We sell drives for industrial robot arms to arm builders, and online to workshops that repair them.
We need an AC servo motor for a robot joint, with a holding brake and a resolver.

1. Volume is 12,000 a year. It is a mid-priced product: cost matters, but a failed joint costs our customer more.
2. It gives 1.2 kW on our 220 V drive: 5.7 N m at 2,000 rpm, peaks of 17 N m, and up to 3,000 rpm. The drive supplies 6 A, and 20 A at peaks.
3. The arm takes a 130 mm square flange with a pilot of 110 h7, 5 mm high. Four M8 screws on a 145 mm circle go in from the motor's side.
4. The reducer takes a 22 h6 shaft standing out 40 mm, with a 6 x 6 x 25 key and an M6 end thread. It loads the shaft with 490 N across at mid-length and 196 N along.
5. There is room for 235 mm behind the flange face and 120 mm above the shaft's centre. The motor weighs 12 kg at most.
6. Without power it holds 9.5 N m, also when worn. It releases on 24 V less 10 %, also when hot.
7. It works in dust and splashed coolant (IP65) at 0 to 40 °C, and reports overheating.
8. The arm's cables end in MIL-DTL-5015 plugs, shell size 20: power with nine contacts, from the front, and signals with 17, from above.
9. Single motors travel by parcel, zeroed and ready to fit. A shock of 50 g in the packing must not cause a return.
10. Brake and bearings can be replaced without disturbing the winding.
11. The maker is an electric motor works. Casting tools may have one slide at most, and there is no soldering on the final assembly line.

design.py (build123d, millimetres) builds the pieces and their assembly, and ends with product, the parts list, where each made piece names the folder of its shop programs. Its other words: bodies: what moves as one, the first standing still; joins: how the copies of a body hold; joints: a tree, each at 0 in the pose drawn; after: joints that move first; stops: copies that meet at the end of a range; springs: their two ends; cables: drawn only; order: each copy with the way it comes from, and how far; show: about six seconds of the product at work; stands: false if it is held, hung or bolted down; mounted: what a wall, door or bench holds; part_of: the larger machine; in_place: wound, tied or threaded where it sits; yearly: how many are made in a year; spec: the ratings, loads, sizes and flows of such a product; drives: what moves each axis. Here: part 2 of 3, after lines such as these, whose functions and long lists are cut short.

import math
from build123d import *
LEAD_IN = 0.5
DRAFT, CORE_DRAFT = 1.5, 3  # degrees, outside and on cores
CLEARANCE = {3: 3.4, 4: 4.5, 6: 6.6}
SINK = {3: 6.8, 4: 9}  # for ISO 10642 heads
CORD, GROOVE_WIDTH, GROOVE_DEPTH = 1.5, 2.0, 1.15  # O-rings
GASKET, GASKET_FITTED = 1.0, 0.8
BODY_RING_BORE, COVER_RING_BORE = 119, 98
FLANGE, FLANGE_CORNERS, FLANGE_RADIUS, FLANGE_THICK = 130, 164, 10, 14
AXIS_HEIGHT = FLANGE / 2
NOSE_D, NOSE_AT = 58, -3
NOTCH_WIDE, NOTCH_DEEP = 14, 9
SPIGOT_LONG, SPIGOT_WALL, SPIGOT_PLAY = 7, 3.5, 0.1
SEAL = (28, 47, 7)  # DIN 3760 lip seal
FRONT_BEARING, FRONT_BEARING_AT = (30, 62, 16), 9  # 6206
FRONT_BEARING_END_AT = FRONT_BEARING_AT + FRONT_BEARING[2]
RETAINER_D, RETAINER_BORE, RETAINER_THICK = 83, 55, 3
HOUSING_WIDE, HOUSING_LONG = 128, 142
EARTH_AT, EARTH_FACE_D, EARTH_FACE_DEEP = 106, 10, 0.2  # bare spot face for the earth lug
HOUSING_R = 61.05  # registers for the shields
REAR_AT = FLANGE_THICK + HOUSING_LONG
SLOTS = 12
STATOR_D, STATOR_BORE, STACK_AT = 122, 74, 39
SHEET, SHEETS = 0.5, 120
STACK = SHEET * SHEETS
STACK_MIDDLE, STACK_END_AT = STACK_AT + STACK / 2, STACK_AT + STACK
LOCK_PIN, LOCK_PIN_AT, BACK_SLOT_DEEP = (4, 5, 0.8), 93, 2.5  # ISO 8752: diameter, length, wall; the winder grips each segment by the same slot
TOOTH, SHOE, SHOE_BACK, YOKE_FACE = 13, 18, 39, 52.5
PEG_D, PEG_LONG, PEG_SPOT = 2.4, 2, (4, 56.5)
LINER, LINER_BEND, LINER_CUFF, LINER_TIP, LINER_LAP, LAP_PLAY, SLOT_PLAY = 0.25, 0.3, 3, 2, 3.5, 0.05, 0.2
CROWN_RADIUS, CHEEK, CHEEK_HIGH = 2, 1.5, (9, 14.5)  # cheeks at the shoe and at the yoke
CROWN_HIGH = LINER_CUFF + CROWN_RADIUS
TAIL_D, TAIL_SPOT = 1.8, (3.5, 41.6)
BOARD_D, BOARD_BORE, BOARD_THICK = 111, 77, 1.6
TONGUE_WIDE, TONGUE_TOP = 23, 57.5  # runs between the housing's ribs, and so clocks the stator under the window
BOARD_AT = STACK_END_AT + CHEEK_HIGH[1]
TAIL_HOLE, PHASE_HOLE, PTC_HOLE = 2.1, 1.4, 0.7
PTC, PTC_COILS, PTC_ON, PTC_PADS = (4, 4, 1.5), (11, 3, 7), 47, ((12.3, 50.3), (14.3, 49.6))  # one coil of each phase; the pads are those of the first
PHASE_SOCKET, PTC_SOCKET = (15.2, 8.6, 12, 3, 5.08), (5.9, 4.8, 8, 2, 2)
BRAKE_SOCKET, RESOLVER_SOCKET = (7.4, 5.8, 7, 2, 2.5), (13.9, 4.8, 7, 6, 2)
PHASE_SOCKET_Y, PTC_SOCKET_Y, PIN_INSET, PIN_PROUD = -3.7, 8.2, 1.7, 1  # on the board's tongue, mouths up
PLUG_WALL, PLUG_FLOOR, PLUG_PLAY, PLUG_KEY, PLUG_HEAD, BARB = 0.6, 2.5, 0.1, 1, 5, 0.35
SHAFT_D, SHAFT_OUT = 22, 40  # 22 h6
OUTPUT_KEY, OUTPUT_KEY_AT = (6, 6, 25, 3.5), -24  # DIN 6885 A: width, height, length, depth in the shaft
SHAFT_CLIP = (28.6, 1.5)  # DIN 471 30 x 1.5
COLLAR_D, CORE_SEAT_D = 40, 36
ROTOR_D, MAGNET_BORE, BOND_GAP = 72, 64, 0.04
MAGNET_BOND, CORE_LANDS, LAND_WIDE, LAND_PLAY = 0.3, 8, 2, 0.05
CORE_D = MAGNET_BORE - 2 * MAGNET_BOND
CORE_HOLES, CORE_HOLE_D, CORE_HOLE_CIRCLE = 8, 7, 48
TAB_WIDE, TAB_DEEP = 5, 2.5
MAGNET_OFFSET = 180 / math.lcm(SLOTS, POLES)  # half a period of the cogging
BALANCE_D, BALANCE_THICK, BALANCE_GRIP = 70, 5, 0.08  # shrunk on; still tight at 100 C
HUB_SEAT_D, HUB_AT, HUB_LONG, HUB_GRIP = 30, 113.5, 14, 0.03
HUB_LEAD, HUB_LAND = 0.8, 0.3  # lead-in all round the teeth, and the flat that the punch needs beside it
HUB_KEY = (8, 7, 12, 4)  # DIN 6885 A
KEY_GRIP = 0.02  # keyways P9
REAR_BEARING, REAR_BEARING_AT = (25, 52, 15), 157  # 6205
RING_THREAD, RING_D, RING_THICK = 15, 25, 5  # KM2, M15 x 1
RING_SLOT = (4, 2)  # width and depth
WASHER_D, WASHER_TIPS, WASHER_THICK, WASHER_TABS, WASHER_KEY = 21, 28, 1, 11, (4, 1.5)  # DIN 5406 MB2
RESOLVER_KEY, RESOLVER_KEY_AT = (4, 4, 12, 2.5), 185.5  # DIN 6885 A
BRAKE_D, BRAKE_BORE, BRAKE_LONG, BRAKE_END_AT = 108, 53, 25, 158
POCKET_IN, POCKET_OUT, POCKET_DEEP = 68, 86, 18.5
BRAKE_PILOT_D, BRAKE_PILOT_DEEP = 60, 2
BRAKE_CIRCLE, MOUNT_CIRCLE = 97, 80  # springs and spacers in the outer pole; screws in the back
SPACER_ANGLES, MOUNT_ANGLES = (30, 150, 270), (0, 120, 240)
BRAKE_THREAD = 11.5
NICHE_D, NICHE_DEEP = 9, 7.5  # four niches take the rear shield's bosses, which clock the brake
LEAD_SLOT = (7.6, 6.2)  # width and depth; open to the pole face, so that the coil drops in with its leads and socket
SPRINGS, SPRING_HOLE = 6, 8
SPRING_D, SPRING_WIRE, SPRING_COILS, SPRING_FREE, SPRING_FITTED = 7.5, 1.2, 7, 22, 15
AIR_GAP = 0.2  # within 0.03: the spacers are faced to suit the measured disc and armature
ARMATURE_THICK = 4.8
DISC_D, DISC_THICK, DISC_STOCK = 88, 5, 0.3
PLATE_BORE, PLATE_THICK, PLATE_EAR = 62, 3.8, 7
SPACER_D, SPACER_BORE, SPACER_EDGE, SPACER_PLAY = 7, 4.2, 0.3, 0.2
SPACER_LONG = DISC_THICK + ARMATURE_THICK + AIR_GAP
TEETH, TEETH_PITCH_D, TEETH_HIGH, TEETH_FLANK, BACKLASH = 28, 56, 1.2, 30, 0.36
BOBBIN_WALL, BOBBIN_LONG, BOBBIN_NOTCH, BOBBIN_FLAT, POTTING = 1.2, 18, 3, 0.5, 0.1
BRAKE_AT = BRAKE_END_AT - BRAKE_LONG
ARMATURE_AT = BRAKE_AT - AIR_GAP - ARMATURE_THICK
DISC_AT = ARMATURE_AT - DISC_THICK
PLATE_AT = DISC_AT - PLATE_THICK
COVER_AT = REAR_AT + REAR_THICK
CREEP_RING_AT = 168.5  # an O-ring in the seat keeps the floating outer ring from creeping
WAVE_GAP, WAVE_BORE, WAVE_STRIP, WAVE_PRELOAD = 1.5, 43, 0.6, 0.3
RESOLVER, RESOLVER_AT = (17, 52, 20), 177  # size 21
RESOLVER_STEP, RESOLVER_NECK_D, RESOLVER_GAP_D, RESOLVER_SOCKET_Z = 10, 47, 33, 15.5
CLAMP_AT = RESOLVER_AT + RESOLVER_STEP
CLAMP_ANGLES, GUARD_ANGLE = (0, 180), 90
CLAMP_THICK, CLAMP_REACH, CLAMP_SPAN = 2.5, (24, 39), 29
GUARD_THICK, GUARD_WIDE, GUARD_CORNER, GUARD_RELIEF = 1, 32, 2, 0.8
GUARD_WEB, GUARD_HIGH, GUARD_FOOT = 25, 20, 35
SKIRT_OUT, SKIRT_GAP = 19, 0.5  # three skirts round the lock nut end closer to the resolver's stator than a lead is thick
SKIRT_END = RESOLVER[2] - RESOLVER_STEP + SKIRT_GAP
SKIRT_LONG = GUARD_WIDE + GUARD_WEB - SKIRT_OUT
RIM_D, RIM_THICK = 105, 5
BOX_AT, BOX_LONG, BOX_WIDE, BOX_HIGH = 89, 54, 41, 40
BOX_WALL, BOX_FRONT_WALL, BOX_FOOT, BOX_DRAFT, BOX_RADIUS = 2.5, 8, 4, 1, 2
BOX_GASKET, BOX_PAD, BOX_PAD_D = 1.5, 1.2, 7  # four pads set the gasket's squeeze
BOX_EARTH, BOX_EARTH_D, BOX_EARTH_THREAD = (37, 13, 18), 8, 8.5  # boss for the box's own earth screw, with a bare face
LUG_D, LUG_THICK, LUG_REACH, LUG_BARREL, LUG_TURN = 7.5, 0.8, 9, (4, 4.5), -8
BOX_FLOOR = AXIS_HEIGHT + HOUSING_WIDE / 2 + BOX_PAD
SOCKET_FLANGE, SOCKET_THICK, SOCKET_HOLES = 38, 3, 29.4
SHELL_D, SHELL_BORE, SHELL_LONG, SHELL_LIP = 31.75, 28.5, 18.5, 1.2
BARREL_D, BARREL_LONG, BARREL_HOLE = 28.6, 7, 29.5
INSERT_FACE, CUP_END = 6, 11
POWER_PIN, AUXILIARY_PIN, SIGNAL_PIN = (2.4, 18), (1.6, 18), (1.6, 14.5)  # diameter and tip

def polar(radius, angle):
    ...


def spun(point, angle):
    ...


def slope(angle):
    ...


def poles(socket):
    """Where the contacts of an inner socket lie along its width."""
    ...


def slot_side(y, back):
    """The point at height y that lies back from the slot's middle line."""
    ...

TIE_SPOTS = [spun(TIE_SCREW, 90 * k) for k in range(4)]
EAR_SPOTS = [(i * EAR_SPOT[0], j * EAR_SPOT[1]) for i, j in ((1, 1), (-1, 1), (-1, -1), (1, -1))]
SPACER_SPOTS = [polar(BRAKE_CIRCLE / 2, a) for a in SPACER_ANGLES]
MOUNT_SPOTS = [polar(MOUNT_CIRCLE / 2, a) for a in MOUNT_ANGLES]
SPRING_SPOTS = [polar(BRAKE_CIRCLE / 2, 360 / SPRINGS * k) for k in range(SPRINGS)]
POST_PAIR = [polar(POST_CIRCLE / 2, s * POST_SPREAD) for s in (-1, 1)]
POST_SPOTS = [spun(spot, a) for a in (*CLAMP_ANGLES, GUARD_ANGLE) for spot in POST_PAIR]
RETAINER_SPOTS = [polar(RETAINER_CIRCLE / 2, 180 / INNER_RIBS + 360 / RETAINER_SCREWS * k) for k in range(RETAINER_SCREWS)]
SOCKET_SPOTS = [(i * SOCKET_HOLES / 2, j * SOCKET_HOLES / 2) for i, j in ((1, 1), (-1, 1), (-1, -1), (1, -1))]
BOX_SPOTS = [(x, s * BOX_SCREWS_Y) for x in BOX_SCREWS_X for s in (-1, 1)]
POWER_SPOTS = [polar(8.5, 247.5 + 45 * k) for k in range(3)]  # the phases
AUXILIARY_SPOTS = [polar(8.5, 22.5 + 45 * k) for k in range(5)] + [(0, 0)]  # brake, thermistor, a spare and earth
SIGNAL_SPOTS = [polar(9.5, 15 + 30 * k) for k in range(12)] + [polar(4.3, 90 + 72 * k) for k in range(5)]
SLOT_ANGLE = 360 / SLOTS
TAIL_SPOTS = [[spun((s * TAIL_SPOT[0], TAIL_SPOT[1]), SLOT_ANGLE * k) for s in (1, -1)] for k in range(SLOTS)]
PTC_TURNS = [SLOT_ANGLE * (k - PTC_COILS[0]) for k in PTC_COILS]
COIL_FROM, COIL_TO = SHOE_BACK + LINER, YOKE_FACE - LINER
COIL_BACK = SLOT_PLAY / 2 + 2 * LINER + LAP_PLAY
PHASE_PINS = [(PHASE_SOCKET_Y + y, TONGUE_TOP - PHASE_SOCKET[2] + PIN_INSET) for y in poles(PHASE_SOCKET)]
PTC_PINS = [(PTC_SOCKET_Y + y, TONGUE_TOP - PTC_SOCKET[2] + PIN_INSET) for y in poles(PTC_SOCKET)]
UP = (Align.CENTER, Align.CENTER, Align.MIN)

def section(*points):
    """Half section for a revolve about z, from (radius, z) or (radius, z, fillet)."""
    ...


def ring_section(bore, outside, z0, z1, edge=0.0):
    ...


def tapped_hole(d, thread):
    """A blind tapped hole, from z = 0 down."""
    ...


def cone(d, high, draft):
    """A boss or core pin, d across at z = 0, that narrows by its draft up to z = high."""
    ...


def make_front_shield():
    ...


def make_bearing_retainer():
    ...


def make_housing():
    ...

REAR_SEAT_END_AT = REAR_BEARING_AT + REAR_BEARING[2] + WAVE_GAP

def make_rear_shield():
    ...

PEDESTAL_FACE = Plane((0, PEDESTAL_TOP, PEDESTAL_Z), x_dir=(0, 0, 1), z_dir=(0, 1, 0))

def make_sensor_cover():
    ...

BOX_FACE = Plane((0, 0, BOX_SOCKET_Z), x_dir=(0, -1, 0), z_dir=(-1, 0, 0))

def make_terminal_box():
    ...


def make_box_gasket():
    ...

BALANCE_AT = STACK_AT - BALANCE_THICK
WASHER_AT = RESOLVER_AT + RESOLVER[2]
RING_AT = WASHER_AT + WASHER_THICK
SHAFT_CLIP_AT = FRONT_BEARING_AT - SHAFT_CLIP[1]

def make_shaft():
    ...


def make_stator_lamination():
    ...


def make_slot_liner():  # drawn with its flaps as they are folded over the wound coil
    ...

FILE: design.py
def make_end_insulator():
    foot, outer = PEG_SPOT[1] + 2.2, slot_side(YOKE_FACE, 0.4)[0]
    with BuildPart() as part:
        # crown that the wire runs over, between the liners' cuffs
        with BuildSketch(Plane.XZ.offset(-SHOE_BACK + CHEEK / 2)) as crown:
            Rectangle(TOOTH, CROWN_HIGH, align=(Align.CENTER, Align.MIN))
            fillet(crown.vertices().group_by(Axis.Y)[-1], CROWN_RADIUS)
        extrude(amount=-(YOKE_FACE - SHOE_BACK + CHEEK))
        with BuildSketch(Plane.XY.offset(CROWN_HIGH)):
            with Locations((0, (SHOE_BACK + YOKE_FACE) / 2)):
                RectangleRounded(TOOTH - 2 * CROWN_RADIUS - 0.4, YOKE_FACE - SHOE_BACK - 1, 1)
        extrude(amount=-CROWN_HIGH, taper=1, mode=Mode.SUBTRACT)
        # cheeks at the shoe and at the yoke; the outer one carries the board
        for y, half, high in zip((SHOE_BACK - CHEEK / 2, YOKE_FACE + CHEEK / 2), (SHOE / 2, outer), CHEEK_HIGH):
            with BuildSketch():
                with Locations((0, y)):
                    Rectangle(2 * half, CHEEK)
            extrude(amount=high, taper=0.75)
        # foot on the yoke, with its pegs
        with BuildSketch():
            Polygon((-outer + 1, YOKE_FACE + 1), (outer - 1, YOKE_FACE + 1), (outer - 3, foot), (-outer + 3, foot), align=None)
        extrude(amount=CHEEK, taper=1)
        with Locations(*[(s * PEG_SPOT[0], PEG_SPOT[1]) for s in (-1, 1)]):
            add(cone(PEG_D, -PEG_LONG, 1))
    return part.part


def make_coil():  # 32 turns of two 0.8 mm strands, which fill 62 % of it with their enamel, and both tails, as one body
    x, long = TOOTH / 2 + LINER, STACK + 2 * CROWN_HIGH
    with BuildSketch(Plane.XZ.offset(-(COIL_FROM + COIL_TO) / 2)) as turn:
        RectangleRounded(2 * x, long, CROWN_RADIUS)
    with BuildPart() as part:
        with BuildSketch() as side:
            Polygon((x, COIL_FROM), slot_side(COIL_FROM, COIL_BACK), slot_side(COIL_TO, COIL_BACK), (x, COIL_TO), align=None)
            fillet(side.vertices(), LINER_BEND)
        sweep(path=turn.sketch.wire())
        with Locations(*[(s * TAIL_SPOT[0], TAIL_SPOT[1], long / 2 + 1) for s in (-1, 1)]):
            Cylinder(TAIL_D / 2, CHEEK_HIGH[1] - CROWN_HIGH + BOARD_THICK, align=UP)
    return part.part


def board_outline():
    with BuildSketch() as sketch:
        Circle(BOARD_D / 2)
        Rectangle(TONGUE_WIDE, TONGUE_TOP, align=(Align.CENTER, Align.MIN))
        fillet(sketch.vertices().filter_by(lambda v: v.Y > 1), 1.2)
    return sketch.sketch


def make_connection_board():
    with BuildPart() as part:
        with BuildSketch():
            add(board_outline())
            Circle(BOARD_BORE / 2, mode=Mode.SUBTRACT)
            for spots, d in (([s for pair in TAIL_SPOTS for s in pair], TAIL_HOLE), (PHASE_PINS, PHASE_HOLE), ([*PTC_PINS, *[spun(pad, turn) for turn in PTC_TURNS for pad in PTC_PADS]], PTC_HOLE)):
                with Locations(*spots):
                    Circle(d / 2, mode=Mode.SUBTRACT)
        extrude(amount=BOARD_THICK)
    return part.part


def make_thermistor():
    with BuildPart() as part:
        with BuildSketch():
            RectangleRounded(PTC[0], PTC[1], 1)
        extrude(amount=PTC[2])
    return part.part


# ================================================================ rotor
def core_outline():
    with BuildSketch() as sketch:
        Circle(MAGNET_BORE / 2 - LAND_PLAY)
        with BuildSketch(mode=Mode.INTERSECT):
            Circle(CORE_D / 2)
            with PolarLocations(CORE_D / 2, CORE_LANDS):
                Rectangle(LAND_WIDE, LAND_WIDE)
        Circle((CORE_SEAT_D + BOND_GAP) / 2, mode=Mode.SUBTRACT)
        with Locations((CORE_SEAT_D / 2, 0)):
            RectangleRounded(2 * (TAB_DEEP - 0.3), TAB_WIDE - 0.06, 0.4)
        with PolarLocations(CORE_HOLE_CIRCLE / 2, CORE_HOLES, 180 / CORE_HOLES):
            Circle(CORE_HOLE_D / 2, mode=Mode.SUBTRACT)
    return sketch.sketch


def make_rotor_lamination():
    with BuildPart() as part:
        extrude(core_outline(), SHEET)
    return part.part


def make_ring(bore, outside, thick, edge=0.0):
    with BuildPart() as part:
        revolve(ring_section(bore, outside, 0, thick, edge), Axis.Z)
    return part.part


def make_magnet_ring():
    return make_ring(MAGNET_BORE, ROTOR_D, STACK / 2, 0.3)


def make_balance_ring():
    return make_ring(CORE_SEAT_D - BALANCE_GRIP, BALANCE_D, BALANCE_THICK, LEAD_IN)


def make_key(wide, high, long):
    with BuildPart() as part:
        with BuildSketch(Plane((0, 0, 0), x_dir=(0, 0, 1), z_dir=(1, 0, 0))):
            SlotOverall(long, wide + KEY_GRIP)
        extrude(amount=high)
        chamfer(part.faces().sort_by(Axis.X)[-1].edges(), 0.3)
    return part.part


# ================================================================ brake
def spline_outline(play=0.0):
    """The hub's straight-flanked teeth; with play, the hole in the disc."""
    r, half = TEETH_PITCH_D / 2, math.pi * TEETH_PITCH_D / TEETH / 4 + play / 2
    tip, root = TEETH_HIGH + play, TEETH_HIGH - play
    with BuildSketch() as sketch:
        Polygon(*[spun(p, 360 / TEETH * k) for k in range(TEETH) for p in (
            (r - root, -half - root * slope(TEETH_FLANK)), (r + tip, -half + tip * slope(TEETH_FLANK)),
            (r + tip, half - tip * slope(TEETH_FLANK)), (r - root, half + root * slope(TEETH_FLANK)))], align=None)
    return sketch.sketch


def hub_bore(d=HUB_SEAT_D):
    with BuildSketch() as sketch:
        Circle(d / 2)
        with Locations((HUB_SEAT_D / 2, 0)):
            RectangleRounded(2 * (HUB_KEY[1] - HUB_KEY[3] + 0.3), HUB_KEY[0] + 0.06, 0.3)
    return sketch.sketch


def hub_nose():
    with BuildPart() as part:
        with BuildSketch(Plane.XY.offset(HUB_LONG - HUB_LEAD)):
            add(spline_outline(-HUB_LAND))
        extrude(amount=HUB_LEAD, taper=TEETH_FLANK)
    return part.part


def make_brake_hub():
    with BuildPart() as part:
        extrude(spline_outline(), HUB_LONG - HUB_LEAD)
        add(hub_nose())
        extrude(hub_bore(), HUB_LONG, mode=Mode.SUBTRACT)
    return part.part


def friction_disc_moulding():
    thick = DISC_THICK + 2 * DISC_STOCK
    with BuildPart() as part:
        with Locations((0, 0, -DISC_STOCK)):
            add(cone(DISC_D, thick, DRAFT))
        with BuildSketch(Plane.XY.offset(-DISC_STOCK)):
            add(spline_outline(BACKLASH))
        extrude(amount=thick, taper=0.6, mode=Mode.SUBTRACT)
    return part.part


DISC_MOUTH = [(TEETH_PITCH_D / 2, 0), (TEETH_PITCH_D / 2 - TEETH_HIGH, TEETH_HIGH)]


def make_friction_disc():  # both faces are turned, since its thickness sets the air gap
    with BuildPart() as part:
        add(friction_disc_moulding())
        split(bisect_by=Plane.XY, keep=Keep.TOP)
        split(bisect_by=Plane.XY.offset(DISC_THICK), keep=Keep.BOTTOM)
        revolve(section((0, 0), *DISC_MOUTH, (0, TEETH_HIGH)), Axis.Z, mode=Mode.SUBTRACT)
    return part.part


def make_brake_body():  # z = 0 on the pole faces
    deep = SPRING_FITTED - AIR_GAP
    with BuildPart() as part:
        revolve(ring_section(BRAKE_BORE, BRAKE_D, 0, BRAKE_LONG, LEAD_IN), Axis.Z)
        revolve(ring_section(POCKET_IN, POCKET_OUT, 0, POCKET_DEEP), Axis.Z, mode=Mode.SUBTRACT)
        r = (BRAKE_PILOT_D + SPIGOT_PLAY) / 2
        revolve(section((0, BRAKE_LONG), (r + LEAD_IN, BRAKE_LONG), (r, BRAKE_LONG - LEAD_IN), (r, BRAKE_LONG - BRAKE_PILOT_DEEP), (0, BRAKE_LONG - BRAKE_PILOT_DEEP)), Axis.Z, mode=Mode.SUBTRACT)
        with Locations(*SPRING_SPOTS):
            Cylinder(SPRING_HOLE / 2, deep, align=UP, mode=Mode.SUBTRACT)
        with Locations(*[Location((x, y, 0), (180, 0, 0)) for x, y in SPACER_SPOTS]):
            add(tapped_hole(4, BRAKE_THREAD), mode=Mode.SUBTRACT)
        with Locations(*[(x, y, POCKET_DEEP) for x, y in MOUNT_SPOTS]):
            Cylinder(4 / 2, BRAKE_LONG, align=UP, mode=Mode.SUBTRACT)
        with Locations(*[(x, y, BRAKE_LONG - NICHE_DEEP) for x, y in EAR_SPOTS]):
            Cylinder(NICHE_D / 2, NICHE_DEEP, align=UP, mode=Mode.SUBTRACT)
        with Locations((0, BRAKE_CIRCLE / 2, 0)):
            Box(LEAD_SLOT[0], (BRAKE_D - POCKET_OUT) / 2 + 4, LEAD_SLOT[1], align=UP, mode=Mode.SUBTRACT)
    return part.part


BOBBIN_IN, BOBBIN_OUT = POCKET_IN / 2 + POTTING, POCKET_OUT / 2 - POTTING


def make_bobbin():
    w, a, b = BOBBIN_WALL, BOBBIN_IN, BOBBIN_OUT
    with BuildPart() as part:
        revolve(section((a, 0), (b, 0), (b, w - 0.25), (a + w, w), (a + w, BOBBIN_LONG - w), (b, BOBBIN_LONG - w + 0.25), (b, BOBBIN_LONG), (a + 0.2, BOBBIN_LONG)), Axis.Z)
        # the winding's start comes out through a notch in the front flange
        with BuildSketch():
            Polygon((-BOBBIN_NOTCH / 2, a + w + 0.5), (BOBBIN_NOTCH / 2, a + w + 0.5), (BOBBIN_NOTCH / 2 + 0.3, b + 1), (-BOBBIN_NOTCH / 2 - 0.3, b + 1), align=None)
        extrude(amount=2 * w, mode=Mode.SUBTRACT)
        # a flat on the rims keeps the gate's vestige off the pocket's wall
        split(bisect_by=Plane.YZ.offset(b - BOBBIN_FLAT), keep=Keep.BOTTOM)
    return part.part


def make_brake_coil():  # 640 turns of 0.375 mm wire, 24 ohm, as one body
    return make_ring(2 * (BOBBIN_IN + BOBBIN_WALL), 2 * BOBBIN_OUT - 1, BOBBIN_LONG - 2 * BOBBIN_WALL)


def make_brake_spring():
    return make_ring(SPRING_D - 2 * SPRING_WIRE, SPRING_D, SPRING_FITTED)


def armature_outline():
    with BuildSketch() as sketch:
        Circle(BRAKE_D / 2)
        Circle(BRAKE_BORE / 2, mode=Mode.SUBTRACT)
        with PolarLocations(BRAKE_CIRCLE / 2 + 5, len(SPACER_ANGLES), SPACER_ANGLES[0]):
            SlotCenterToCenter(10, SPACER_D + SPACER_PLAY, mode=Mode.SUBTRACT)
        fillet(sketch.vertices().filter_by(lambda v: math.hypot(v.X, v.Y) > BRAKE_D / 2 - 0.01 and abs(v.Y) > 1), 1.5)
    return sketch.sketch


def make_armature():
    with BuildPart() as part:
        extrude(armature_outline(), ARMATURE_THICK)
    return part.part


def plate_outline():
    """A ring with three ears, which leaves room for the board's sockets."""
    r, ear = DISC_D / 2, BRAKE_CIRCLE / 2
    flank = math.degrees(math.acos((r - PLATE_EAR) / ear))
    u, v = polar(PLATE_EAR, flank)
    with BuildSketch() as sketch:
        Circle(r)
        with PolarLocations(0, len(SPACER_ANGLES), SPACER_ANGLES[0]):
            Polygon(polar(r, -flank), (ear + u, -v), (ear + u, v), polar(r, flank), align=None)
        with Locations(*SPACER_SPOTS):
            Circle(PLATE_EAR)
        Circle(PLATE_BORE / 2, mode=Mode.SUBTRACT)
    return sketch.sketch


def make_brake_plate():  # z = 0 on the friction face
    with BuildPart() as part:
        extrude(plate_outline(), PLATE_THICK)
        with Locations(*[(x, y, PLATE_THICK) for x, y in SPACER_SPOTS]):
            CounterSinkHole(CLEARANCE[4] / 2, SINK[4] / 2, counter_sink_angle=90)
    return part.part


def make_spacer():
    with BuildPart() as part:
        Cylinder(SPACER_D / 2, SPACER_LONG, align=UP)
        chamfer(part.edges().filter_by(GeomType.CIRCLE), SPACER_EDGE)
        Hole(SPACER_BORE / 2)
    return part.part


# ================================================================ resolver
def make_resolver_stator():
    a, b, c = RESOLVER_GAP_D / 2 + 0.3, RESOLVER[1] / 2, RESOLVER_NECK_D / 2
    with BuildPart() as part:
        revolve(section((a, 0), (b - LEAD_IN, 0), (b, LEAD_IN), (b, RESOLVER_STEP), (c, RESOLVER_STEP), (c, RESOLVER[2] - 1), (c - 1, RESOLVER[2]), (a, RESOLVER[2])), Axis.Z)
        with Locations((0, -c, RESOLVER_SOCKET_Z)):  # pad for its socket
            Box(RESOLVER_SOCKET[0], 3, RESOLVER_SOCKET[1], align=(Align.CENTER, Align.MIN, Align.CENTER))
    return part.part


def make_resolver_rotor():
    wide, high, _, sunk = RESOLVER_KEY
    with BuildPart() as part:
        revolve(ring_section(RESOLVER[0], RESOLVER_GAP_D, 0, RESOLVER[2], LEAD_IN), Axis.Z)
        with Locations((RESOLVER[0] / 2, 0, 0)):
            Box(2 * (high - sunk + 0.3), wide + KEY_GRIP + 0.01, RESOLVER[2], align=UP, mode=Mode.SUBTRACT)
    return part.part


def make_tab_washer():  # the tab on -x is turned up into a slot of the threaded ring
    tab = RING_SLOT[0] - 0.4
    with BuildPart() as part:
        with BuildSketch():
            Circle(WASHER_D / 2)
            with Locations(*list(PolarLocations(WASHER_D / 2, WASHER_TABS, 180))[1:]):
                Rectangle(WASHER_TIPS - WASHER_D, tab)
            Circle(RING_THREAD / 2 + 0.05, mode=Mode.SUBTRACT)
            with Locations((RING_THREAD / 2, 0)):
                Rectangle(2 * WASHER_KEY[1], WASHER_KEY[0] - 0.1)
        extrude(amount=WASHER_THICK)
        with BuildSketch(Plane.XZ):
            inner = RING_D / 2 - RING_SLOT[1] + 0.2
            Polygon((1 - inner, 0), (-inner - WASHER_THICK, 0), (-inner - WASHER_THICK, 4), (-inner, 4), (-inner, WASHER_THICK), (1 - inner, WASHER_THICK), align=None)
        extrude(amount=tab / 2, both=True)
    return part.part


def make_threaded_ring():
    with BuildPart() as part:
        Cylinder(RING_D / 2, RING_THICK, align=UP)
        chamfer(part.edges().filter_by(GeomType.CIRCLE).sort_by(Axis.Z)[-1], 1.5)
        Hole(RING_THREAD / 2)
        with PolarLocations(RING_D / 2, 4):
            Box(2 * RING_SLOT[1], RING_SLOT[0], 3 * RING_THICK, mode=Mode.SUBTRACT)
    return part.part


def clamp_outline():
    with BuildSketch() as sketch:
        Polygon((0, 0), polar(60, -CLAMP_SPAN), polar(60, CLAMP_SPAN), align=None)
        Circle(CLAMP_REACH[1], mode=Mode.INTERSECT)
        Circle(CLAMP_REACH[0], mode=Mode.SUBTRACT)
        fillet(sketch.vertices().filter_by(lambda v: abs(v.Y) > 1), 2)
        with Locations(*POST_PAIR):
            Circle(CLEARANCE[3] / 2, mode=Mode.SUBTRACT)
    return sketch.sketch


def make_resolver_clamp():
    with BuildPart() as part:
        extrude(clamp_outline(), CLAMP_THICK)
    return part.part


def make_cable_guard():  # foot along +x, and a hood over the shaft's end that keeps the slack leads off it
    t, web, high, out, end = GUARD_THICK, GUARD_WEB, GUARD_HIGH, SKIRT_OUT, SKIRT_END
    with BuildPart() as part:
        # foot, web, roof and end skirt
        with BuildSketch(Plane.XZ) as sketch:
            Polygon((GUARD_FOOT, 0), (GUARD_FOOT, t), (web, t), (web, high), (-out, high), (-out, end), (t - out, end), (t - out, high - t),
                    (web - t, high - t), (web - t, 0), align=None)
            for radius, corners in ((t, ((web, t), (web - t, high - t), (t - out, high - t))), (2 * t, ((web, high), (web - t, 0), (-out, high)))):
                fillet([sketch.vertices().sort_by_distance((*corner, 0))[0] for corner in corners], radius)
        extrude(amount=GUARD_WIDE / 2, both=True)
        # side skirts, with a round relief at each corner of the roof
        with BuildSketch(Plane.YZ.offset(-GUARD_WIDE / 2)) as sides:
            Polygon((out, end), (out, high), (-out, high), (-out, end), (t - out, end), (t - out, high - t), (out - t, high - t), (out - t, end), align=None)
            fillet(sides.vertices().group_by(Axis.Y)[-2], t)
            fillet(sides.vertices().group_by(Axis.Y)[-1], 2 * t)
        extrude(amount=SKIRT_LONG, dir=(1, 0, 0))
        notches = [(x - GUARD_WIDE / 2, s * GUARD_WIDE / 2, high - t / 2) for x in (0, SKIRT_LONG) for s in (-1, 1)]
        fillet([part.edges().sort_by_distance(notch)[0] for notch in notches], GUARD_RELIEF)
        skirt_corners = part.edges().filter_by_position(Axis.Z, end - 0.01, end + 0.01).group_by(SortBy.LENGTH)[0]
        fillet([*skirt_corners, *part.edges().filter_by(Axis.Z).group_by(Axis.X)[-1]], GUARD_CORNER)
        with Locations(*POST_PAIR):
            Hole(CLEARANCE[3] / 2, 2 * t)
    return part.part


# ================================================================ standard parts
def make_receptacle(*contacts):
    """Shell with its insert; z = 0 under the flange, the mouth toward +z."""
    top, a, b = SOCKET_THICK + SHELL_LONG, SHELL_BORE / 2, SHELL_D / 2
    with BuildPart() as part:
        with BuildSketch():
            RectangleRounded(SOCKET_FLANGE, SOCKET_FLANGE, 4)
        extrude(amount=SOCKET_THICK)
        chamfer(part.faces().sort_by(Axis.Z)[-1].edges(), LEAD_IN)
        revolve(section((0, -BARREL_LONG), (BARREL_D / 2, -BARREL_LONG), (BARREL_D / 2, 1), (b - 1, 1), (b - 1, SOCKET_THICK + 1.5), (b, SOCKET_THICK + 2.5),
                        (b, top, SHELL_LIP), (a + 0.3, top), (a, top - 0.3), (a, INSERT_FACE), (0, INSERT_FACE)), Axis.Z)
        with Locations((0, a, INSERT_FACE)):  # polarising key
            Box(2.2, 2.4, top - INSERT_FACE - 2, align=UP)
        with Locations(*SOCKET_SPOTS):
            Hole(3.2 / 2)
        for spots, pin in contacts:
            with Locations(*spots):
                Hole(pin[0] / 2)
    return part.part


def make_contact(d, tip):
    with BuildPart() as part:
        revolve(section((0, -CUP_END), (d / 2, -CUP_END), (d / 2, tip, 0.45 * d), (0, tip)), Axis.Z)
    return part.part


def make_receptacle_gasket():
    with BuildPart() as part:
        with BuildSketch():
            RectangleRounded(SOCKET_FLANGE - 1, SOCKET_FLANGE - 1, 3.5)
            Circle(BARREL_HOLE / 2, mode=Mode.SUBTRACT)
            with Locations(*SOCKET_SPOTS):
                Circle(3.2 / 2, mode=Mode.SUBTRACT)
        extrude(amount=GASKET)
    return part.part


def make_bearing_ring(size, outer):
    """One ring of a sealed deep-groove bearing; the outer one carries the seals and the row of balls."""
    a, b, wide = size[0] / 2, size[1] / 2, size[2]
    wall, middle, ball = 0.3 * (b - a), (a + b) / 2, 0.29 * (b - a)
    with BuildPart() as part:
        if outer:
            revolve(ring_section(2 * (b - wall), 2 * b, 0, wide, LEAD_IN), Axis.Z)
            for z in (0.6, wide - 1.6):
                revolve(ring_section(2 * (a + wall) + 0.2, 2 * (b - wall) + 1, z, z + 1), Axis.Z)
        else:
            revolve(ring_section(2 * a, 2 * (a + wall), 0, wide, LEAD_IN), Axis.Z)
        with Locations((0, 0, wide / 2)):
            Torus(middle, ball if outer else ball + 0.03, mode=Mode.ADD if outer else Mode.SUBTRACT)
    return part.part


def make_lip_seal():
    a, b, h = SEAL[0] / 2, SEAL[1] / 2, SEAL[2]
    with BuildPart() as part:
        revolve(section((b, 0), (b, h - 0.5), (b - 0.5, h), (a + 1, h), (a + 1, h - 2.5), (a - 0.2, 1.5), (a + 0.8, 0.5), (a + 2.8, 0.5), (a + 2.8, h - 2), (b - 2, h - 2), (b - 2, 0)), Axis.Z)
    return part.part


def make_circlip(groove, free, thick):
    """A circlip that sits on the groove's diameter; free is the diameter of its other edge."""
    way = math.copysign(1, free - groove)
    with BuildPart() as part:
        with BuildSketch():
            Circle(max(groove, free) / 2)
            lugs = [polar(groove / 2 + way * abs(free - groove) * 0.4, 90 + s * math.degrees(1.3 * abs(free - groove) / groove + 2 / groove)) for s in (-1, 1)]
            Circle(min(groove, free) / 2, mode=Mode.SUBTRACT)
            with Locations(*lugs):
                Circle(abs(free - groove) * 0.36)
                Circle(abs(free - groove) * 0.14, mode=Mode.SUBTRACT)
            Rectangle(abs(free - groove) / 2, groove, align=(Align.CENTER, Align.MIN), mode=Mode.SUBTRACT)
        extrude(amount=thick)
    return part.part


def make_wave_spring():
    rise = (WAVE_GAP + WAVE_PRELOAD - WAVE_STRIP) / 2
    rails = [Edge.make_spline([Vector(*polar(r, a), rise * (1 + math.cos(math.radians(3 * a)))) for a in range(4, 357, 8)]) for r in (WAVE_BORE / 2, REAR_BEARING[1] / 2 - 0.3)]
    with BuildPart() as part:
        add(Solid.extrude(Face.make_surface_from_curves(*rails), (0, 0, WAVE_STRIP)))
    return part.part


def make_o_ring(bore):
    with BuildPart() as part:
        Torus((bore + CORD) / 2, CORD / 2)
    return part.part


def make_spring_pin(d, long, wall):  # z = 0 on its outer end
    with BuildPart() as part:
        revolve(ring_section(d - 2 * wall, d + 2 * KEY_GRIP, -long, 0, 0.3), Axis.Z, 345)
    return part.part


def make_cap_screw(d, long):
    head, key = {4: (7, 3), 6: (10, 5)}[d]
    with BuildPart() as part:
        revolve(section((0, -long), (0.4 * d, -long), (d / 2, 0.1 * d - long), (d / 2, 0), (head / 2, 0), (head / 2, 0.9 * d), (head / 2 - 0.1 * d, d), (0, d)), Axis.Z)
        with BuildSketch(Plane.XY.offset(d)):
            RegularPolygon(key / 2, 6, major_radius=False)
        extrude(amount=-0.55 * d, mode=Mode.SUBTRACT)
    return part.part


def make_pan_screw(long):  # M3
    with BuildPart() as part:
        revolve(section((0, -long), (1.15, -long), (1.5, 0.35 - long), (1.5, 0), (2.8, 0), (2.8, 2.4, 1.4), (0, 2.4)), Axis.Z)
        with BuildSketch(Plane.XY.offset(2.4)):
            Rectangle(2.8, 0.7)
            Rectangle(0.7, 2.8)
        extrude(amount=-1.4, mode=Mode.SUBTRACT)
    return part.part


def make_countersunk_screw(d, long):
    head, key = 2.24 * d / 2, {3: 2, 4: 2.5}[d]
    with BuildPart() as part:
        revolve(section((0, -long), (0.4 * d, -long), (d / 2, 0.1 * d - long), (d / 2, d / 2 - head), (head, 0), (0, 0)), Axis.Z)
        with BuildSketch():
            RegularPolygon(key / 2, 6, major_radius=False)
        extrude(amount=-0.45 * d, mode=Mode.SUBTRACT)
    return part.part


def plug_nose(size, play=0.0):
    """The section of a plug's nose, keyed by one cut corner; with play, the hollow of its socket."""
    with BuildSketch() as sketch:
        Rectangle(*[v - 2 * (PLUG_WALL + PLUG_PLAY - play) for v in size[:2]])
        chamfer(sketch.vertices().sort_by_distance((-size[0], -size[1], 0))[0], PLUG_KEY)
    return sketch.sketch


def make_socket(size, pin=0.0):  # z = 0 at its mouth; with pin, it lies on a board on its -y side
    wide, thick, long = size[:3]
    with BuildPart() as part:
        with BuildSketch():
            Rectangle(wide, thick)
        extrude(amount=-long)
        extrude(plug_nose(size, PLUG_PLAY), PLUG_FLOOR - long, dir=(0, 0, 1), mode=Mode.SUBTRACT)
        with Locations((0, thick / 2, -3)):  # window for the plug's barb
            Box(2.4, 3 * PLUG_WALL, 2, mode=Mode.SUBTRACT)
        if pin:
            with BuildSketch(Plane.XZ.offset(thick / 2)):
                with Locations(*[(x, PIN_INSET - long) for x in poles(size)]):
                    Circle(pin / 2)
            extrude(amount=BOARD_THICK + PIN_PROUD)
    return part.part


def make_plug(size):  # z = 0 on the socket's mouth
    wide, thick, long = size[:3]
    face = thick / 2 - PLUG_WALL - PLUG_PLAY
    with BuildPart() as part:
        with BuildSketch():
            RectangleRounded(wide - 0.6, thick - 0.6, 0.5)
        extrude(amount=PLUG_HEAD)
        extrude(plug_nose(size), PLUG_FLOOR + PLUG_PLAY - long, dir=(0, 0, 1))
        with BuildSketch(Plane.YZ):
            Polygon((face - 0.2, -3.9), (face, -3.9), (face + PLUG_PLAY + BARB, -2.4), (face + PLUG_PLAY + BARB, -2.05), (face - 0.2, -2.05), align=None)
        extrude(amount=1, both=True)
    return part.part


def make_earth_lug():  # ring terminal with a serrated face
    d, long = LUG_BARREL
    with BuildPart() as part:
        with BuildSketch():
            Circle(LUG_D / 2)
            Rectangle(LUG_REACH - 1, d - 1, align=(Align.MIN, Align.CENTER))
            Circle(4.3 / 2, mode=Mode.SUBTRACT)
        extrude(amount=LUG_THICK)
        with BuildSketch(Plane.YZ.offset(LUG_REACH)):
            with Locations((0, d / 2 + 0.1)):
                Circle(d / 2)
        extrude(amount=-long)
    return part.part


# ================================================================ places
AXIS = Location((0, 0, AXIS_HEIGHT)) * Plane.YZ.location
FORWARD = Location((0, 0, 0), (0, 180, 0))
UPRIGHT = Location((0, 0, 0), (-90, 0, 180))


def on_axis(at=0.0, angle=0.0, spot=(0, 0)):
    return AXIS * Location((*spot, at), (0, 0, angle))


def point(spot, at):
    return [at, spot[0], AXIS_HEIGHT + spot[1]]


BOX_PLACE = Location((BOX_AT, 0, BOX_FLOOR))
POWER_PLACE = BOX_PLACE * BOX_FACE.offset(GASKET_FITTED).location
SIGNAL_PLACE = on_axis(COVER_AT) * PEDESTAL_FACE.offset(GASKET_FITTED).location
SQUEEZE = (GASKET - GASKET_FITTED) / 2
SEGMENTS = [SLOT_ANGLE * k for k in range(SLOTS)]
PTC_AT = STACK_END_AT + CROWN_HIGH + slot_side(PTC_ON, COIL_BACK)[0] - TOOTH / 2 - LINER
PTC_PLACES = [on_axis(PTC_AT, SEGMENTS[k], spun((0, PTC_ON), SEGMENTS[k])) * Location((0, 0, 0), (SLOT_ANGLE / 2, 0, 0)) for k in PTC_COILS]
PHASE_SOCKET_PLACE = on_axis(BOARD_AT + BOARD_THICK + PHASE_SOCKET[1] / 2, 0, (PHASE_SOCKET_Y, TONGUE_TOP)) * UPRIGHT
PTC_SOCKET_PLACE = on_axis(BOARD_AT + BOARD_THICK + PTC_SOCKET[1] / 2, 0, (PTC_SOCKET_Y, TONGUE_TOP)) * UPRIGHT
BRAKE_SOCKET_PLACE = on_axis(BRAKE_AT + LEAD_SLOT[1] - BRAKE_SOCKET[1] / 2, 0, (0, TONGUE_TOP)) * UPRIGHT

RESOLVER_SOCKET_PLACE = on_axis(RESOLVER_AT + RESOLVER_SOCKET_Z, 180, (0, -RESOLVER_NECK_D / 2 - RESOLVER_SOCKET[2])) * UPRIGHT
# on the housing, and in the box
EARTH_PLACES = [Location((EARTH_AT, 0, AXIS_HEIGHT + HOUSING_WIDE / 2 - EARTH_FACE_DEEP), (0, 0, LUG_TURN)), BOX_PLACE * Location(BOX_EARTH, (180, 0, 90))]

if __name__ == "__main__":
    lamination, liner, insulator, coil, thermistor = make_stator_lamination(), make_slot_liner(), make_end_insulator(), make_coil(), make_thermistor()
    core_sheet, magnet, balance = make_rotor_lamination(), make_magnet_ring(), make_balance_ring()
    spring, spacer, clamp = make_brake_spring(), make_spacer(), make_resolver_clamp()
    power_pin, auxiliary_pin, signal_pin = make_contact(*POWER_PIN), make_contact(*AUXILIARY_PIN), make_contact(*SIGNAL_PIN)
    socket_gasket, lug, earth_screw = make_receptacle_gasket(), make_earth_lug(), make_cap_screw(4, 8)
    front_screw, rear_screw = make_cap_screw(6, 16), make_cap_screw(6, 20)
    box_screw, cover_screw, brake_screw = make_cap_screw(4, 10), make_cap_screw(4, 12), make_cap_screw(4, 12)
    m3_screw, post_screw = make_pan_screw(8), make_pan_screw(8)
    plate_screw, retainer_screw = make_countersunk_screw(4, 20), make_countersunk_screw(3, 10)
    body_ring = make_o_ring(2 * (HOUSING_R - GROOVE_DEPTH))
    assembly = Compound(children=[
        on_axis() * make_housing(),  # Housing-1
        on_axis() * make_front_shield(),  # Front shield-1
        on_axis() * make_rear_shield(),  # Rear shield-1
        on_axis(COVER_AT) * make_sensor_cover(),  # Sensor cover-1
        BOX_PLACE * make_terminal_box(),  # Terminal box-1
        BOX_PLACE * Location((0, 0, -(BOX_PAD + BOX_GASKET) / 2)) * make_box_gasket(),  # Box gasket-1
        POWER_PLACE * make_receptacle((POWER_SPOTS, POWER_PIN), (AUXILIARY_SPOTS, AUXILIARY_PIN)),  # Power receptacle-1
        SIGNAL_PLACE * make_receptacle((SIGNAL_SPOTS, SIGNAL_PIN)),  # Signal receptacle-1
        *[POWER_PLACE * Location(s) * power_pin for s in POWER_SPOTS],  # Power contact
        *[POWER_PLACE * Location(s) * auxiliary_pin for s in AUXILIARY_SPOTS],  # Auxiliary contact
        *[SIGNAL_PLACE * Location(s) * signal_pin for s in SIGNAL_SPOTS],  # Signal contact
        *[p * Location((0, 0, SQUEEZE - GASKET)) * socket_gasket for p in (POWER_PLACE, SIGNAL_PLACE)],  # Receptacle gasket
        *[p * Location((*s, SOCKET_THICK)) * m3_screw for p in (POWER_PLACE, SIGNAL_PLACE) for s in SOCKET_SPOTS],  # Receptacle screw
        *[BOX_PLACE * Location((*s, BOX_FOOT)) * box_screw for s in BOX_SPOTS],  # Box screw
        *[on_axis(COVER_AT + RIM_THICK, 0, s) * cover_screw for s in EAR_SPOTS],  # Cover screw
        *[on_axis(NOTCH_DEEP, 0, s) * FORWARD * front_screw for s in TIE_SPOTS],  # Front screw
        *[on_axis(COVER_AT, 0, s) * rear_screw for s in TIE_SPOTS],  # Rear screw
        *[on_axis(at) * body_ring for at in (FLANGE_THICK + SPIGOT_LONG / 2, REAR_AT - SPIGOT_LONG / 2)],  # Body O-ring
        on_axis(COVER_AT + GROOVE_DEPTH / 2) * make_o_ring(COVER_RING_BORE),  # Cover O-ring-1
        on_axis(NOSE_AT) * make_lip_seal(),  # Shaft seal-1
        *[on_axis(STACK_AT + SHEET * n, a) * lamination for a in SEGMENTS for n in range(SHEETS)],  # Stator lamination
        Location((LOCK_PIN_AT, 0, AXIS_HEIGHT + HOUSING_WIDE / 2)) * make_spring_pin(*LOCK_PIN),  # Stator pin-1
        *[on_axis(STACK_MIDDLE, a) * flip * liner for a in SEGMENTS for flip in (Location(), FORWARD)],  # Slot liner
        *[on_axis(at, a) * flip * insulator for a in SEGMENTS for at, flip in ((STACK_AT, FORWARD), (STACK_END_AT, Location()))],  # End insulator
        *[on_axis(STACK_MIDDLE, a) * coil for a in SEGMENTS],  # Coil
        *[p * thermistor for p in PTC_PLACES],  # Thermistor
        on_axis(BOARD_AT) * make_connection_board(),  # Connection board-1
        PHASE_SOCKET_PLACE * make_socket(PHASE_SOCKET, PHASE_HOLE - 0.2),  # Phase socket-1
        PHASE_SOCKET_PLACE * make_plug(PHASE_SOCKET),  # Phase plug-1
        PTC_SOCKET_PLACE * make_socket(PTC_SOCKET, PTC_HOLE - 0.2),  # Thermistor socket-1
        PTC_SOCKET_PLACE * make_plug(PTC_SOCKET),  # Thermistor plug-1
        on_axis() * make_shaft(),  # Shaft-1
        on_axis(OUTPUT_KEY_AT, 0, (SHAFT_D / 2 - OUTPUT_KEY[3], 0)) * make_key(*OUTPUT_KEY[:3]),  # Output key-1
        *[on_axis(STACK_AT + SHEET * n) * core_sheet for n in range(SHEETS)],  # Rotor lamination
        *[on_axis(STACK_AT + STACK / 2 * k, MAGNET_OFFSET * k) * magnet for k in range(2)],  # Magnet ring
        *[on_axis(at) * balance for at in (BALANCE_AT, STACK_END_AT)],  # Balance ring
        on_axis(FRONT_BEARING_AT) * make_bearing_ring(FRONT_BEARING, False),  # Front bearing inner ring-1
        on_axis(FRONT_BEARING_AT) * make_bearing_ring(FRONT_BEARING, True),  # Front bearing outer ring-1
        on_axis(FRONT_BEARING_END_AT) * make_bearing_retainer(),  # Bearing retainer-1
        *[on_axis(FRONT_BEARING_END_AT + RETAINER_THICK, 0, s) * retainer_screw for s in RETAINER_SPOTS],  # Retainer screw
        on_axis(SHAFT_CLIP_AT) * make_circlip(SHAFT_CLIP[0], 35, SHAFT_CLIP[1]),  # Shaft circlip-1
        on_axis(REAR_BEARING_AT) * make_bearing_ring(REAR_BEARING, False),  # Rear bearing inner ring-1
        on_axis(REAR_BEARING_AT) * make_bearing_ring(REAR_BEARING, True),  # Rear bearing outer ring-1
        on_axis(REAR_SEAT_END_AT - WAVE_GAP - WAVE_PRELOAD / 2) * make_wave_spring(),  # Wave spring-1
        on_axis(CREEP_RING_AT) * make_o_ring(REAR_BEARING[1] + GROOVE_DEPTH - CORD),  # Bearing O-ring-1
        on_axis(HUB_AT + HUB_LONG / 2, 0, (HUB_SEAT_D / 2 - HUB_KEY[3], 0)) * make_key(*HUB_KEY[:3]),  # Hub key-1
        on_axis(HUB_AT) * make_brake_hub(),  # Brake hub-1
        on_axis(BRAKE_AT) * make_brake_body(),  # Brake body-1
        on_axis(BRAKE_AT + POCKET_DEEP - BOBBIN_LONG) * make_bobbin(),  # Bobbin-1
        on_axis(BRAKE_AT + POCKET_DEEP - BOBBIN_LONG + BOBBIN_WALL) * make_brake_coil(),  # Brake coil-1
        BRAKE_SOCKET_PLACE * make_socket(BRAKE_SOCKET),  # Brake socket-1
        BRAKE_SOCKET_PLACE * make_plug(BRAKE_SOCKET),  # Brake plug-1
        *[on_axis(BRAKE_AT - AIR_GAP, 0, s) * spring for s in SPRING_SPOTS],  # Brake spring
        on_axis(ARMATURE_AT) * make_armature(),  # Armature-1
        on_axis(DISC_AT) * make_friction_disc(),  # Friction disc-1
        on_axis(DISC_AT) * FORWARD * make_brake_plate(),  # Brake plate-1
        *[on_axis(DISC_AT, 0, s) * spacer for s in SPACER_SPOTS],  # Spacer
        *[on_axis(PLATE_AT, 0, s) * FORWARD * plate_screw for s in SPACER_SPOTS],  # Plate screw
        *[on_axis(COVER_AT, 0, s) * brake_screw for s in MOUNT_SPOTS],  # Brake screw
        *[p * lug for p in EARTH_PLACES],  # Earth lug
        *[p * Location((0, 0, LUG_THICK)) * earth_screw for p in EARTH_PLACES],  # Earth screw
        on_axis(RESOLVER_AT) * make_resolver_stator(),  # Resolver stator-1
        RESOLVER_SOCKET_PLACE * make_socket(RESOLVER_SOCKET),  # Resolver socket-1
        RESOLVER_SOCKET_PLACE * make_plug(RESOLVER_SOCKET),  # Resolver plug-1
        on_axis(RESOLVER_AT) * make_resolver_rotor(),  # Resolver rotor-1
        on_axis(RESOLVER_KEY_AT, 0, (RESOLVER[0] / 2 - RESOLVER_KEY[3], 0)) * make_key(*RESOLVER_KEY[:3]),  # Resolver key-1
        on_axis(WASHER_AT) * make_tab_washer(),  # Tab washer-1
        on_axis(RING_AT) * make_threaded_ring(),  # Threaded ring-1
        *[on_axis(CLAMP_AT, a) * clamp for a in CLAMP_ANGLES],  # Resolver clamp
        on_axis(CLAMP_AT, GUARD_ANGLE) * make_cable_guard(),  # Cable guard-1
        *[on_axis(CLAMP_AT + t, 0, s) * post_screw for s, t in zip(POST_SPOTS, [CLAMP_THICK] * 4 + [GUARD_THICK] * 2)],  # Clamp screw
    ])


# ================================================================ product
def copies(name, count):
    return [f"{name}-{k + 1}" for k in range(count)]


def put(names, way, travel):
    return {"put": [names] if isinstance(names, str) else names, "from": way, "travel": travel}


def radial(angle):
    """Direction in the product's frame of a piece's x axis that is turned by angle about the shaft."""
    return [0, *polar(1, angle)]


def sheet(segment, n):
    return f"Stator lamination-{segment * SHEETS + n + 1}"


def lead(d, colour, *stations):
    return {"d": d, "finish": f"{colour} plastic", "through": [["frame", list(at), list(way)] for at, way in stations]}


def cup(place, spot):
    """The solder cup of a receptacle's contact."""
    return list((place * Location((*spot, -CUP_END))).position)


def station(radius, angle, at, way):
    return point(polar(radius, angle), at), way


def plug_end(place, socket, k):
    """Where the k-th lead leaves a plug."""
    return list((place * Location((poles(socket)[k], 0, PLUG_HEAD))).position)


def lug_end(place, aside=0.0):
    return list((place * Location((LUG_REACH, aside, LUG_BARREL[0] / 2))).position)


def in_box(x, y, z):
    return [x, y, BOX_FLOOR + z]


def arched_lead(d, colour, start, spot, top, radius):
    """From a plug up to the box's roof, and down again to a cup: the arch is the slack that lets the box lie beside the window."""
    end, (x, y, _) = cup(POWER_PLACE, spot), start
    leg = x - 2 * radius
    return lead(d, colour, (start, ABOVE), (in_box(x, (y + end[1]) / 2, top - radius), ABOVE), (in_box(x - radius, end[1], top), FRONT),
                (in_box(leg, end[1], top - radius), BELOW), ([leg, end[1], end[2] + leg - end[0]], BELOW), (end, FRONT))


def brake_lead(k):
    """From the brake's plug along the box's sloping back, and over the arches to a cup."""
    start, end = plug_end(BRAKE_SOCKET_PLACE, BRAKE_SOCKET, 1 - k), cup(POWER_PLACE, AUXILIARY_SPOTS[1 + k])
    x, y, sloping = start[0], end[1], [-1, 0, 1]
    return lead(1.3, "blue", (start, ABOVE), (in_box(x, y / 2, 12), ABOVE), (in_box(x - 3, y, 19.5), sloping), (in_box(x - 16, y, 32.5), sloping),
                (in_box(x - 24, y, 36), FRONT), (in_box(end[0] + 8, y, 36), FRONT), (in_box(end[0] + 4, y, 32), BELOW), (end, FRONT))


def earth_leads():
    """From the earth contact to the box's lug, and on from the same crimp, in a loop, to the housing's."""
    housing, (first, second) = lug_end(EARTH_PLACES[0]), (lug_end(EARTH_PLACES[1], aside) for aside in (0.9, -0.9))
    x, y, z = second
    lane = housing[1]
    return [lead(1.8, "yellow green", (cup(POWER_PLACE, AUXILIARY_SPOTS[-1]), REAR), ([first[0] - 5.6, first[1] - 5.6, z], REAR), (first, LEFT)),
            lead(1.8, "yellow green", (second, RIGHT), ([x, y - 12, z], RIGHT), ([x, y - 18.5, z - 6.5], BELOW), ([x, y - 12, z - 13], LEFT),
                 ([x - 7, lane, housing[2] + 0.6], FRONT), (housing, FRONT))]


def resolver_lead(colour, side, k):
    """One of three leads on a side of the resolver: half a turn round it is the slack that lets the cover come off."""
    at, lane = RESOLVER_AT + RESOLVER_SOCKET_Z, RESOLVER_LANE + 1.2 * k
    pole, contact = (5 - k, 2 - k) if side > 0 else (k, 9 + k)
    bends = [(lane - inward, 90 - side * (90 - angle)) for inward, angle in ((0, -75), (0, -35), (0, 5), (4, 55))]
    return lead(1, colour, (plug_end(RESOLVER_SOCKET_PLACE, RESOLVER_SOCKET, pole), BELOW),
                *[station(radius, angle, at + n * (1 + k) / 2.5, radial(angle + 90 * side)) for n, (radius, angle) in enumerate(bends)],
                (cup(SIGNAL_PLACE, SIGNAL_SPOTS[contact]), ABOVE))


def made(folder, material, finish, **more):
    return {"folder": folder, "material": material, "finish": finish, **more}


def bought(name, material, finish, **more):
    return {"bought": name, "material": material, "finish": finish, **more}


FRONT, REAR, ABOVE, BELOW, LEFT, RIGHT = [-1, 0, 0], [1, 0, 0], [0, 0, 1], [0, 0, -1], [0, 1, 0], [0, -1, 0]
CORE_SHEETS = copies("Rotor lamination", SHEETS)
POWER_UNIT = ["Power receptacle-1", *copies("Power contact", len(POWER_SPOTS)), *copies("Auxiliary contact", len(AUXILIARY_SPOTS))]
SIGNAL_UNIT = ["Signal receptacle-1", *copies("Signal contact", len(SIGNAL_SPOTS))]
POWER_NAME = "MS3102E20-18P power receptacle, 3 contacts of 23 A and 6 of 13 A, 500 V, conductive shell"
SIGNAL_NAME = "MS3102E20-29P signal receptacle, 17 contacts"
RESOLVER_NAME = "brushless resolver size 21, 52 x 17 x 20, 7 V 10 kHz, with keyway and 6-pole socket"
FRONT_BEARING_NAME = "ball bearing 6206-2RS, 30 x 62 x 16"
REAR_BEARING_NAME = "ball bearing 6205-2RS, 25 x 52 x 15"
RESOLVER_LANE = 40

product = {
    "name": "AC servo motor for a robot joint, 130 mm flange, 1.2 kW, with brake and resolver",
    "yearly": 12000,
    "part_of": "industrial robot arm",
    "stands": False,
    "mounted": ["Front shield-1"],
    "pieces": {
        "Housing": made("housing", "aluminium 6063-T6", "black paint"),
        "Front shield": made("front_shield", "aluminium A380", "aluminium"),
        "Rear shield": made("rear_shield", "aluminium A380", "black paint"),
        "Sensor cover": made("sensor_cover", "aluminium A380", "black paint"),
        "Terminal box": made("terminal_box", "aluminium A380", "black paint"),
        "Box gasket": made("box_gasket", "rubber NBR", "black rubber"),
        "Stator lamination": made("stator_lamination", "electrical steel M400-50A", "steel"),
        "Slot liner": made("slot_liner", "PET", "#e8dfc0 plastic"),  # polyester film faced with aramid paper, class F
        "End insulator": made("end_insulator", "PPS-GF40", "#d8c9a0 plastic"),
        "Connection board": made("connection_board", "FR4", "green plastic"),
        "Shaft": made("shaft", "steel C45", "steel"),
        "Rotor lamination": made("rotor_lamination", "electrical steel M400-50A", "steel"),
        "Balance ring": made("balance_ring", "aluminium 6061-T6", "aluminium"),
        "Brake hub": made("brake_hub", "sintered steel", "steel"),
        "Brake body": made("brake_body", "mild steel S235", "zinc steel"),
        "Bobbin": made("bobbin", "PBT-GF30 V0", "blue plastic"),
        "Brake spring": made("brake_spring", "spring steel", "steel"),
        "Armature": made("armature", "mild steel S235", "steel"),
        # a phenolic brake lining compound, with a friction of 0.35 to 0.45 on dry steel
        "Friction disc": made("friction_disc", "bakelite", "#6b4226 plastic"),
        "Brake plate": made("brake_plate", "mild steel S235", "steel"),
        "Spacer": made("spacer", "free-cutting steel 11SMnPb30", "steel"),
        "Resolver clamp": made("resolver_clamp", "steel DC01", "zinc steel"),
        "Cable guard": made("cable_guard", "steel DC01", "zinc steel"),
        "Bearing retainer": made("bearing_retainer", "steel DC01", "zinc steel"),
        "Coil": bought("enamelled copper wire 2 x 0.8 mm, grade 2, class H, 32 turns, 6 A", "copper", "copper", grams=52),
        "Brake coil": bought("enamelled copper wire 0.375 mm, class H, 640 turns, 24 V 24 W", "copper", "copper", grams=155),
        "Magnet ring": bought("NdFeB N38SH ring magnet, radially oriented, for 8 poles, 72 x 64 x 30", "neodymium", "nickel", grams=192),
        "Thermistor": bought("PTC thermistor 130 C, DIN 44081", "ceramic", "red plastic", grams=0.1),
        "Resolver stator": bought(RESOLVER_NAME, "steel", "steel", grams=140),
        "Resolver socket": bought(RESOLVER_NAME, "nylon", "white plastic", grams=1),
        "Resolver rotor": bought(RESOLVER_NAME, "steel", "copper", grams=75),
        "Front bearing inner ring": bought(FRONT_BEARING_NAME, "bearing steel 100Cr6", "steel", grams=65),
        "Front bearing outer ring": bought(FRONT_BEARING_NAME, "bearing steel 100Cr6", "steel", grams=135),
        "Rear bearing inner ring": bought(REAR_BEARING_NAME, "bearing steel 100Cr6", "steel", grams=38),
        "Rear bearing outer ring": bought(REAR_BEARING_NAME, "bearing steel 100Cr6", "steel", grams=90),
        "Wave spring": bought("wave spring washer for a 52 mm bearing, 130 N when pressed from 3.3 to 1.5", "spring steel", "blackened steel", grams=3, flexible=True),
        "Shaft circlip": bought("circlip DIN 471 30 x 1.5", "spring steel", "blackened steel", grams=3, flexible=True),
        "Tab washer": bought("tab washer DIN 5406 MB2, 15 x 28 x 1", "steel", "steel", grams=2),
        "Threaded ring": bought("lock nut DIN 981 KM2, M15 x 1", "steel", "steel", grams=10,
                                threads=[{"male": False, "d": RING_THREAD, "pitch": 1, "from": [0, 0, 0], "to": [0, 0, RING_THICK]}]),
        "Stator pin": bought("slotted spring pin ISO 8752 4 x 5", "spring steel", "blackened steel", grams=0.3),
        "Output key": bought("parallel key DIN 6885 A 6 x 6 x 25", "steel C45", "steel", grams=7),
        "Hub key": bought("parallel key DIN 6885 A 8 x 7 x 12", "steel C45", "steel", grams=5),
        "Resolver key": bought("parallel key DIN 6885 A 4 x 4 x 12", "steel C45", "steel", grams=1.4),
        "Shaft seal": bought("radial shaft lip seal DIN 3760 A 28 x 47 x 7 FKM", "rubber FKM", "black rubber", grams=12),
        "Body O-ring": {"bought": f"ORING {BODY_RING_BORE}x{CORD}"},  # stretched 0.6 % in its groove
        "Cover O-ring": {"bought": f"ORING {COVER_RING_BORE:g}x{CORD}"},
        "Bearing O-ring": {"bought": f"ORING {REAR_BEARING[1]}x{CORD}"},
        "Power receptacle": bought(POWER_NAME, "aluminium", "black paint", grams=36),
        "Power contact": bought(POWER_NAME, "brass", "silver", grams=1),
        "Auxiliary contact": bought(POWER_NAME, "brass", "silver", grams=0.5),
        "Signal receptacle": bought(SIGNAL_NAME, "aluminium", "black paint", grams=36),
        "Signal contact": bought(SIGNAL_NAME, "brass", "silver", grams=0.4),
        "Receptacle gasket": bought("flange gasket for MS shell size 20, NBR", "rubber NBR", "black rubber", grams=1),
        "Phase socket": bought("keyed right-angle board socket, 3 poles at 5.08, 320 V 20 A, 150 C", "nylon", "white plastic", grams=2),
        "Phase plug": bought("keyed latching crimp plug, 3 poles at 5.08, 320 V 20 A, 150 C", "nylon", "white plastic", grams=2),
        "Thermistor socket": bought("keyed right-angle board socket, 2 poles at 2, 2 A, 150 C", "nylon", "white plastic", grams=0.2),
        "Thermistor plug": bought("keyed latching crimp plug, 2 poles at 2, 2 A, 150 C", "nylon", "white plastic", grams=0.2),
        "Brake socket": bought("keyed socket with solder pins, 2 poles at 2.5, 3 A, 150 C", "nylon", "white plastic", grams=0.3),
        "Brake plug": bought("keyed latching crimp plug, 2 poles at 2.5, 3 A, 150 C", "nylon", "white plastic", grams=0.3),
        "Resolver plug": bought("keyed latching crimp plug, 6 poles at 2, 2 A", "nylon", "white plastic", grams=0.5),
        "Earth lug": bought("serrated ring terminal M4 for the earth lead, 1.5 to 4 mm2", "copper", "tin", grams=0.7),
        # every screw but the earth screws goes in with medium thread locker
        "Earth screw": {"bought": "ISO4762 M4x8"},
        "Receptacle screw": {"bought": "ISO7045 M3x8", "finish": "blackened steel"},
        "Clamp screw": {"bought": "ISO7045 M3x8"},
        "Box screw": {"bought": "ISO4762 M4x10", "finish": "blackened steel"},
        "Cover screw": {"bought": "ISO4762 M4x12", "finish": "blackened steel"},
        "Brake screw": {"bought": "ISO4762 M4x12"},
        "Plate screw": {"bought": "ISO10642 M4x20"},
        "Retainer screw": {"bought": "ISO10642 M3x10"},
        "Front screw": {"bought": "ISO4762 M6x16", "finish": "zinc steel"},
        "Rear screw": {"bought": "ISO4762 M6x20", "finish": "blackened steel"},
    },
    "bodies": {
        "frame": ["Housing-1"],
        "rotor": ["Shaft-1", "Output key-1", *CORE_SHEETS, *copies("Magnet ring", 2), *copies("Balance ring", 2), "Front bearing inner ring-1", "Shaft circlip-1",
                  "Rear bearing inner ring-1", "Hub key-1", "Brake hub-1", "Resolver key-1", "Resolver rotor-1", "Tab washer-1", "Threaded ring-1"],
        "armature": ["Armature-1"],
        "disc": ["Friction disc-1"],
    },
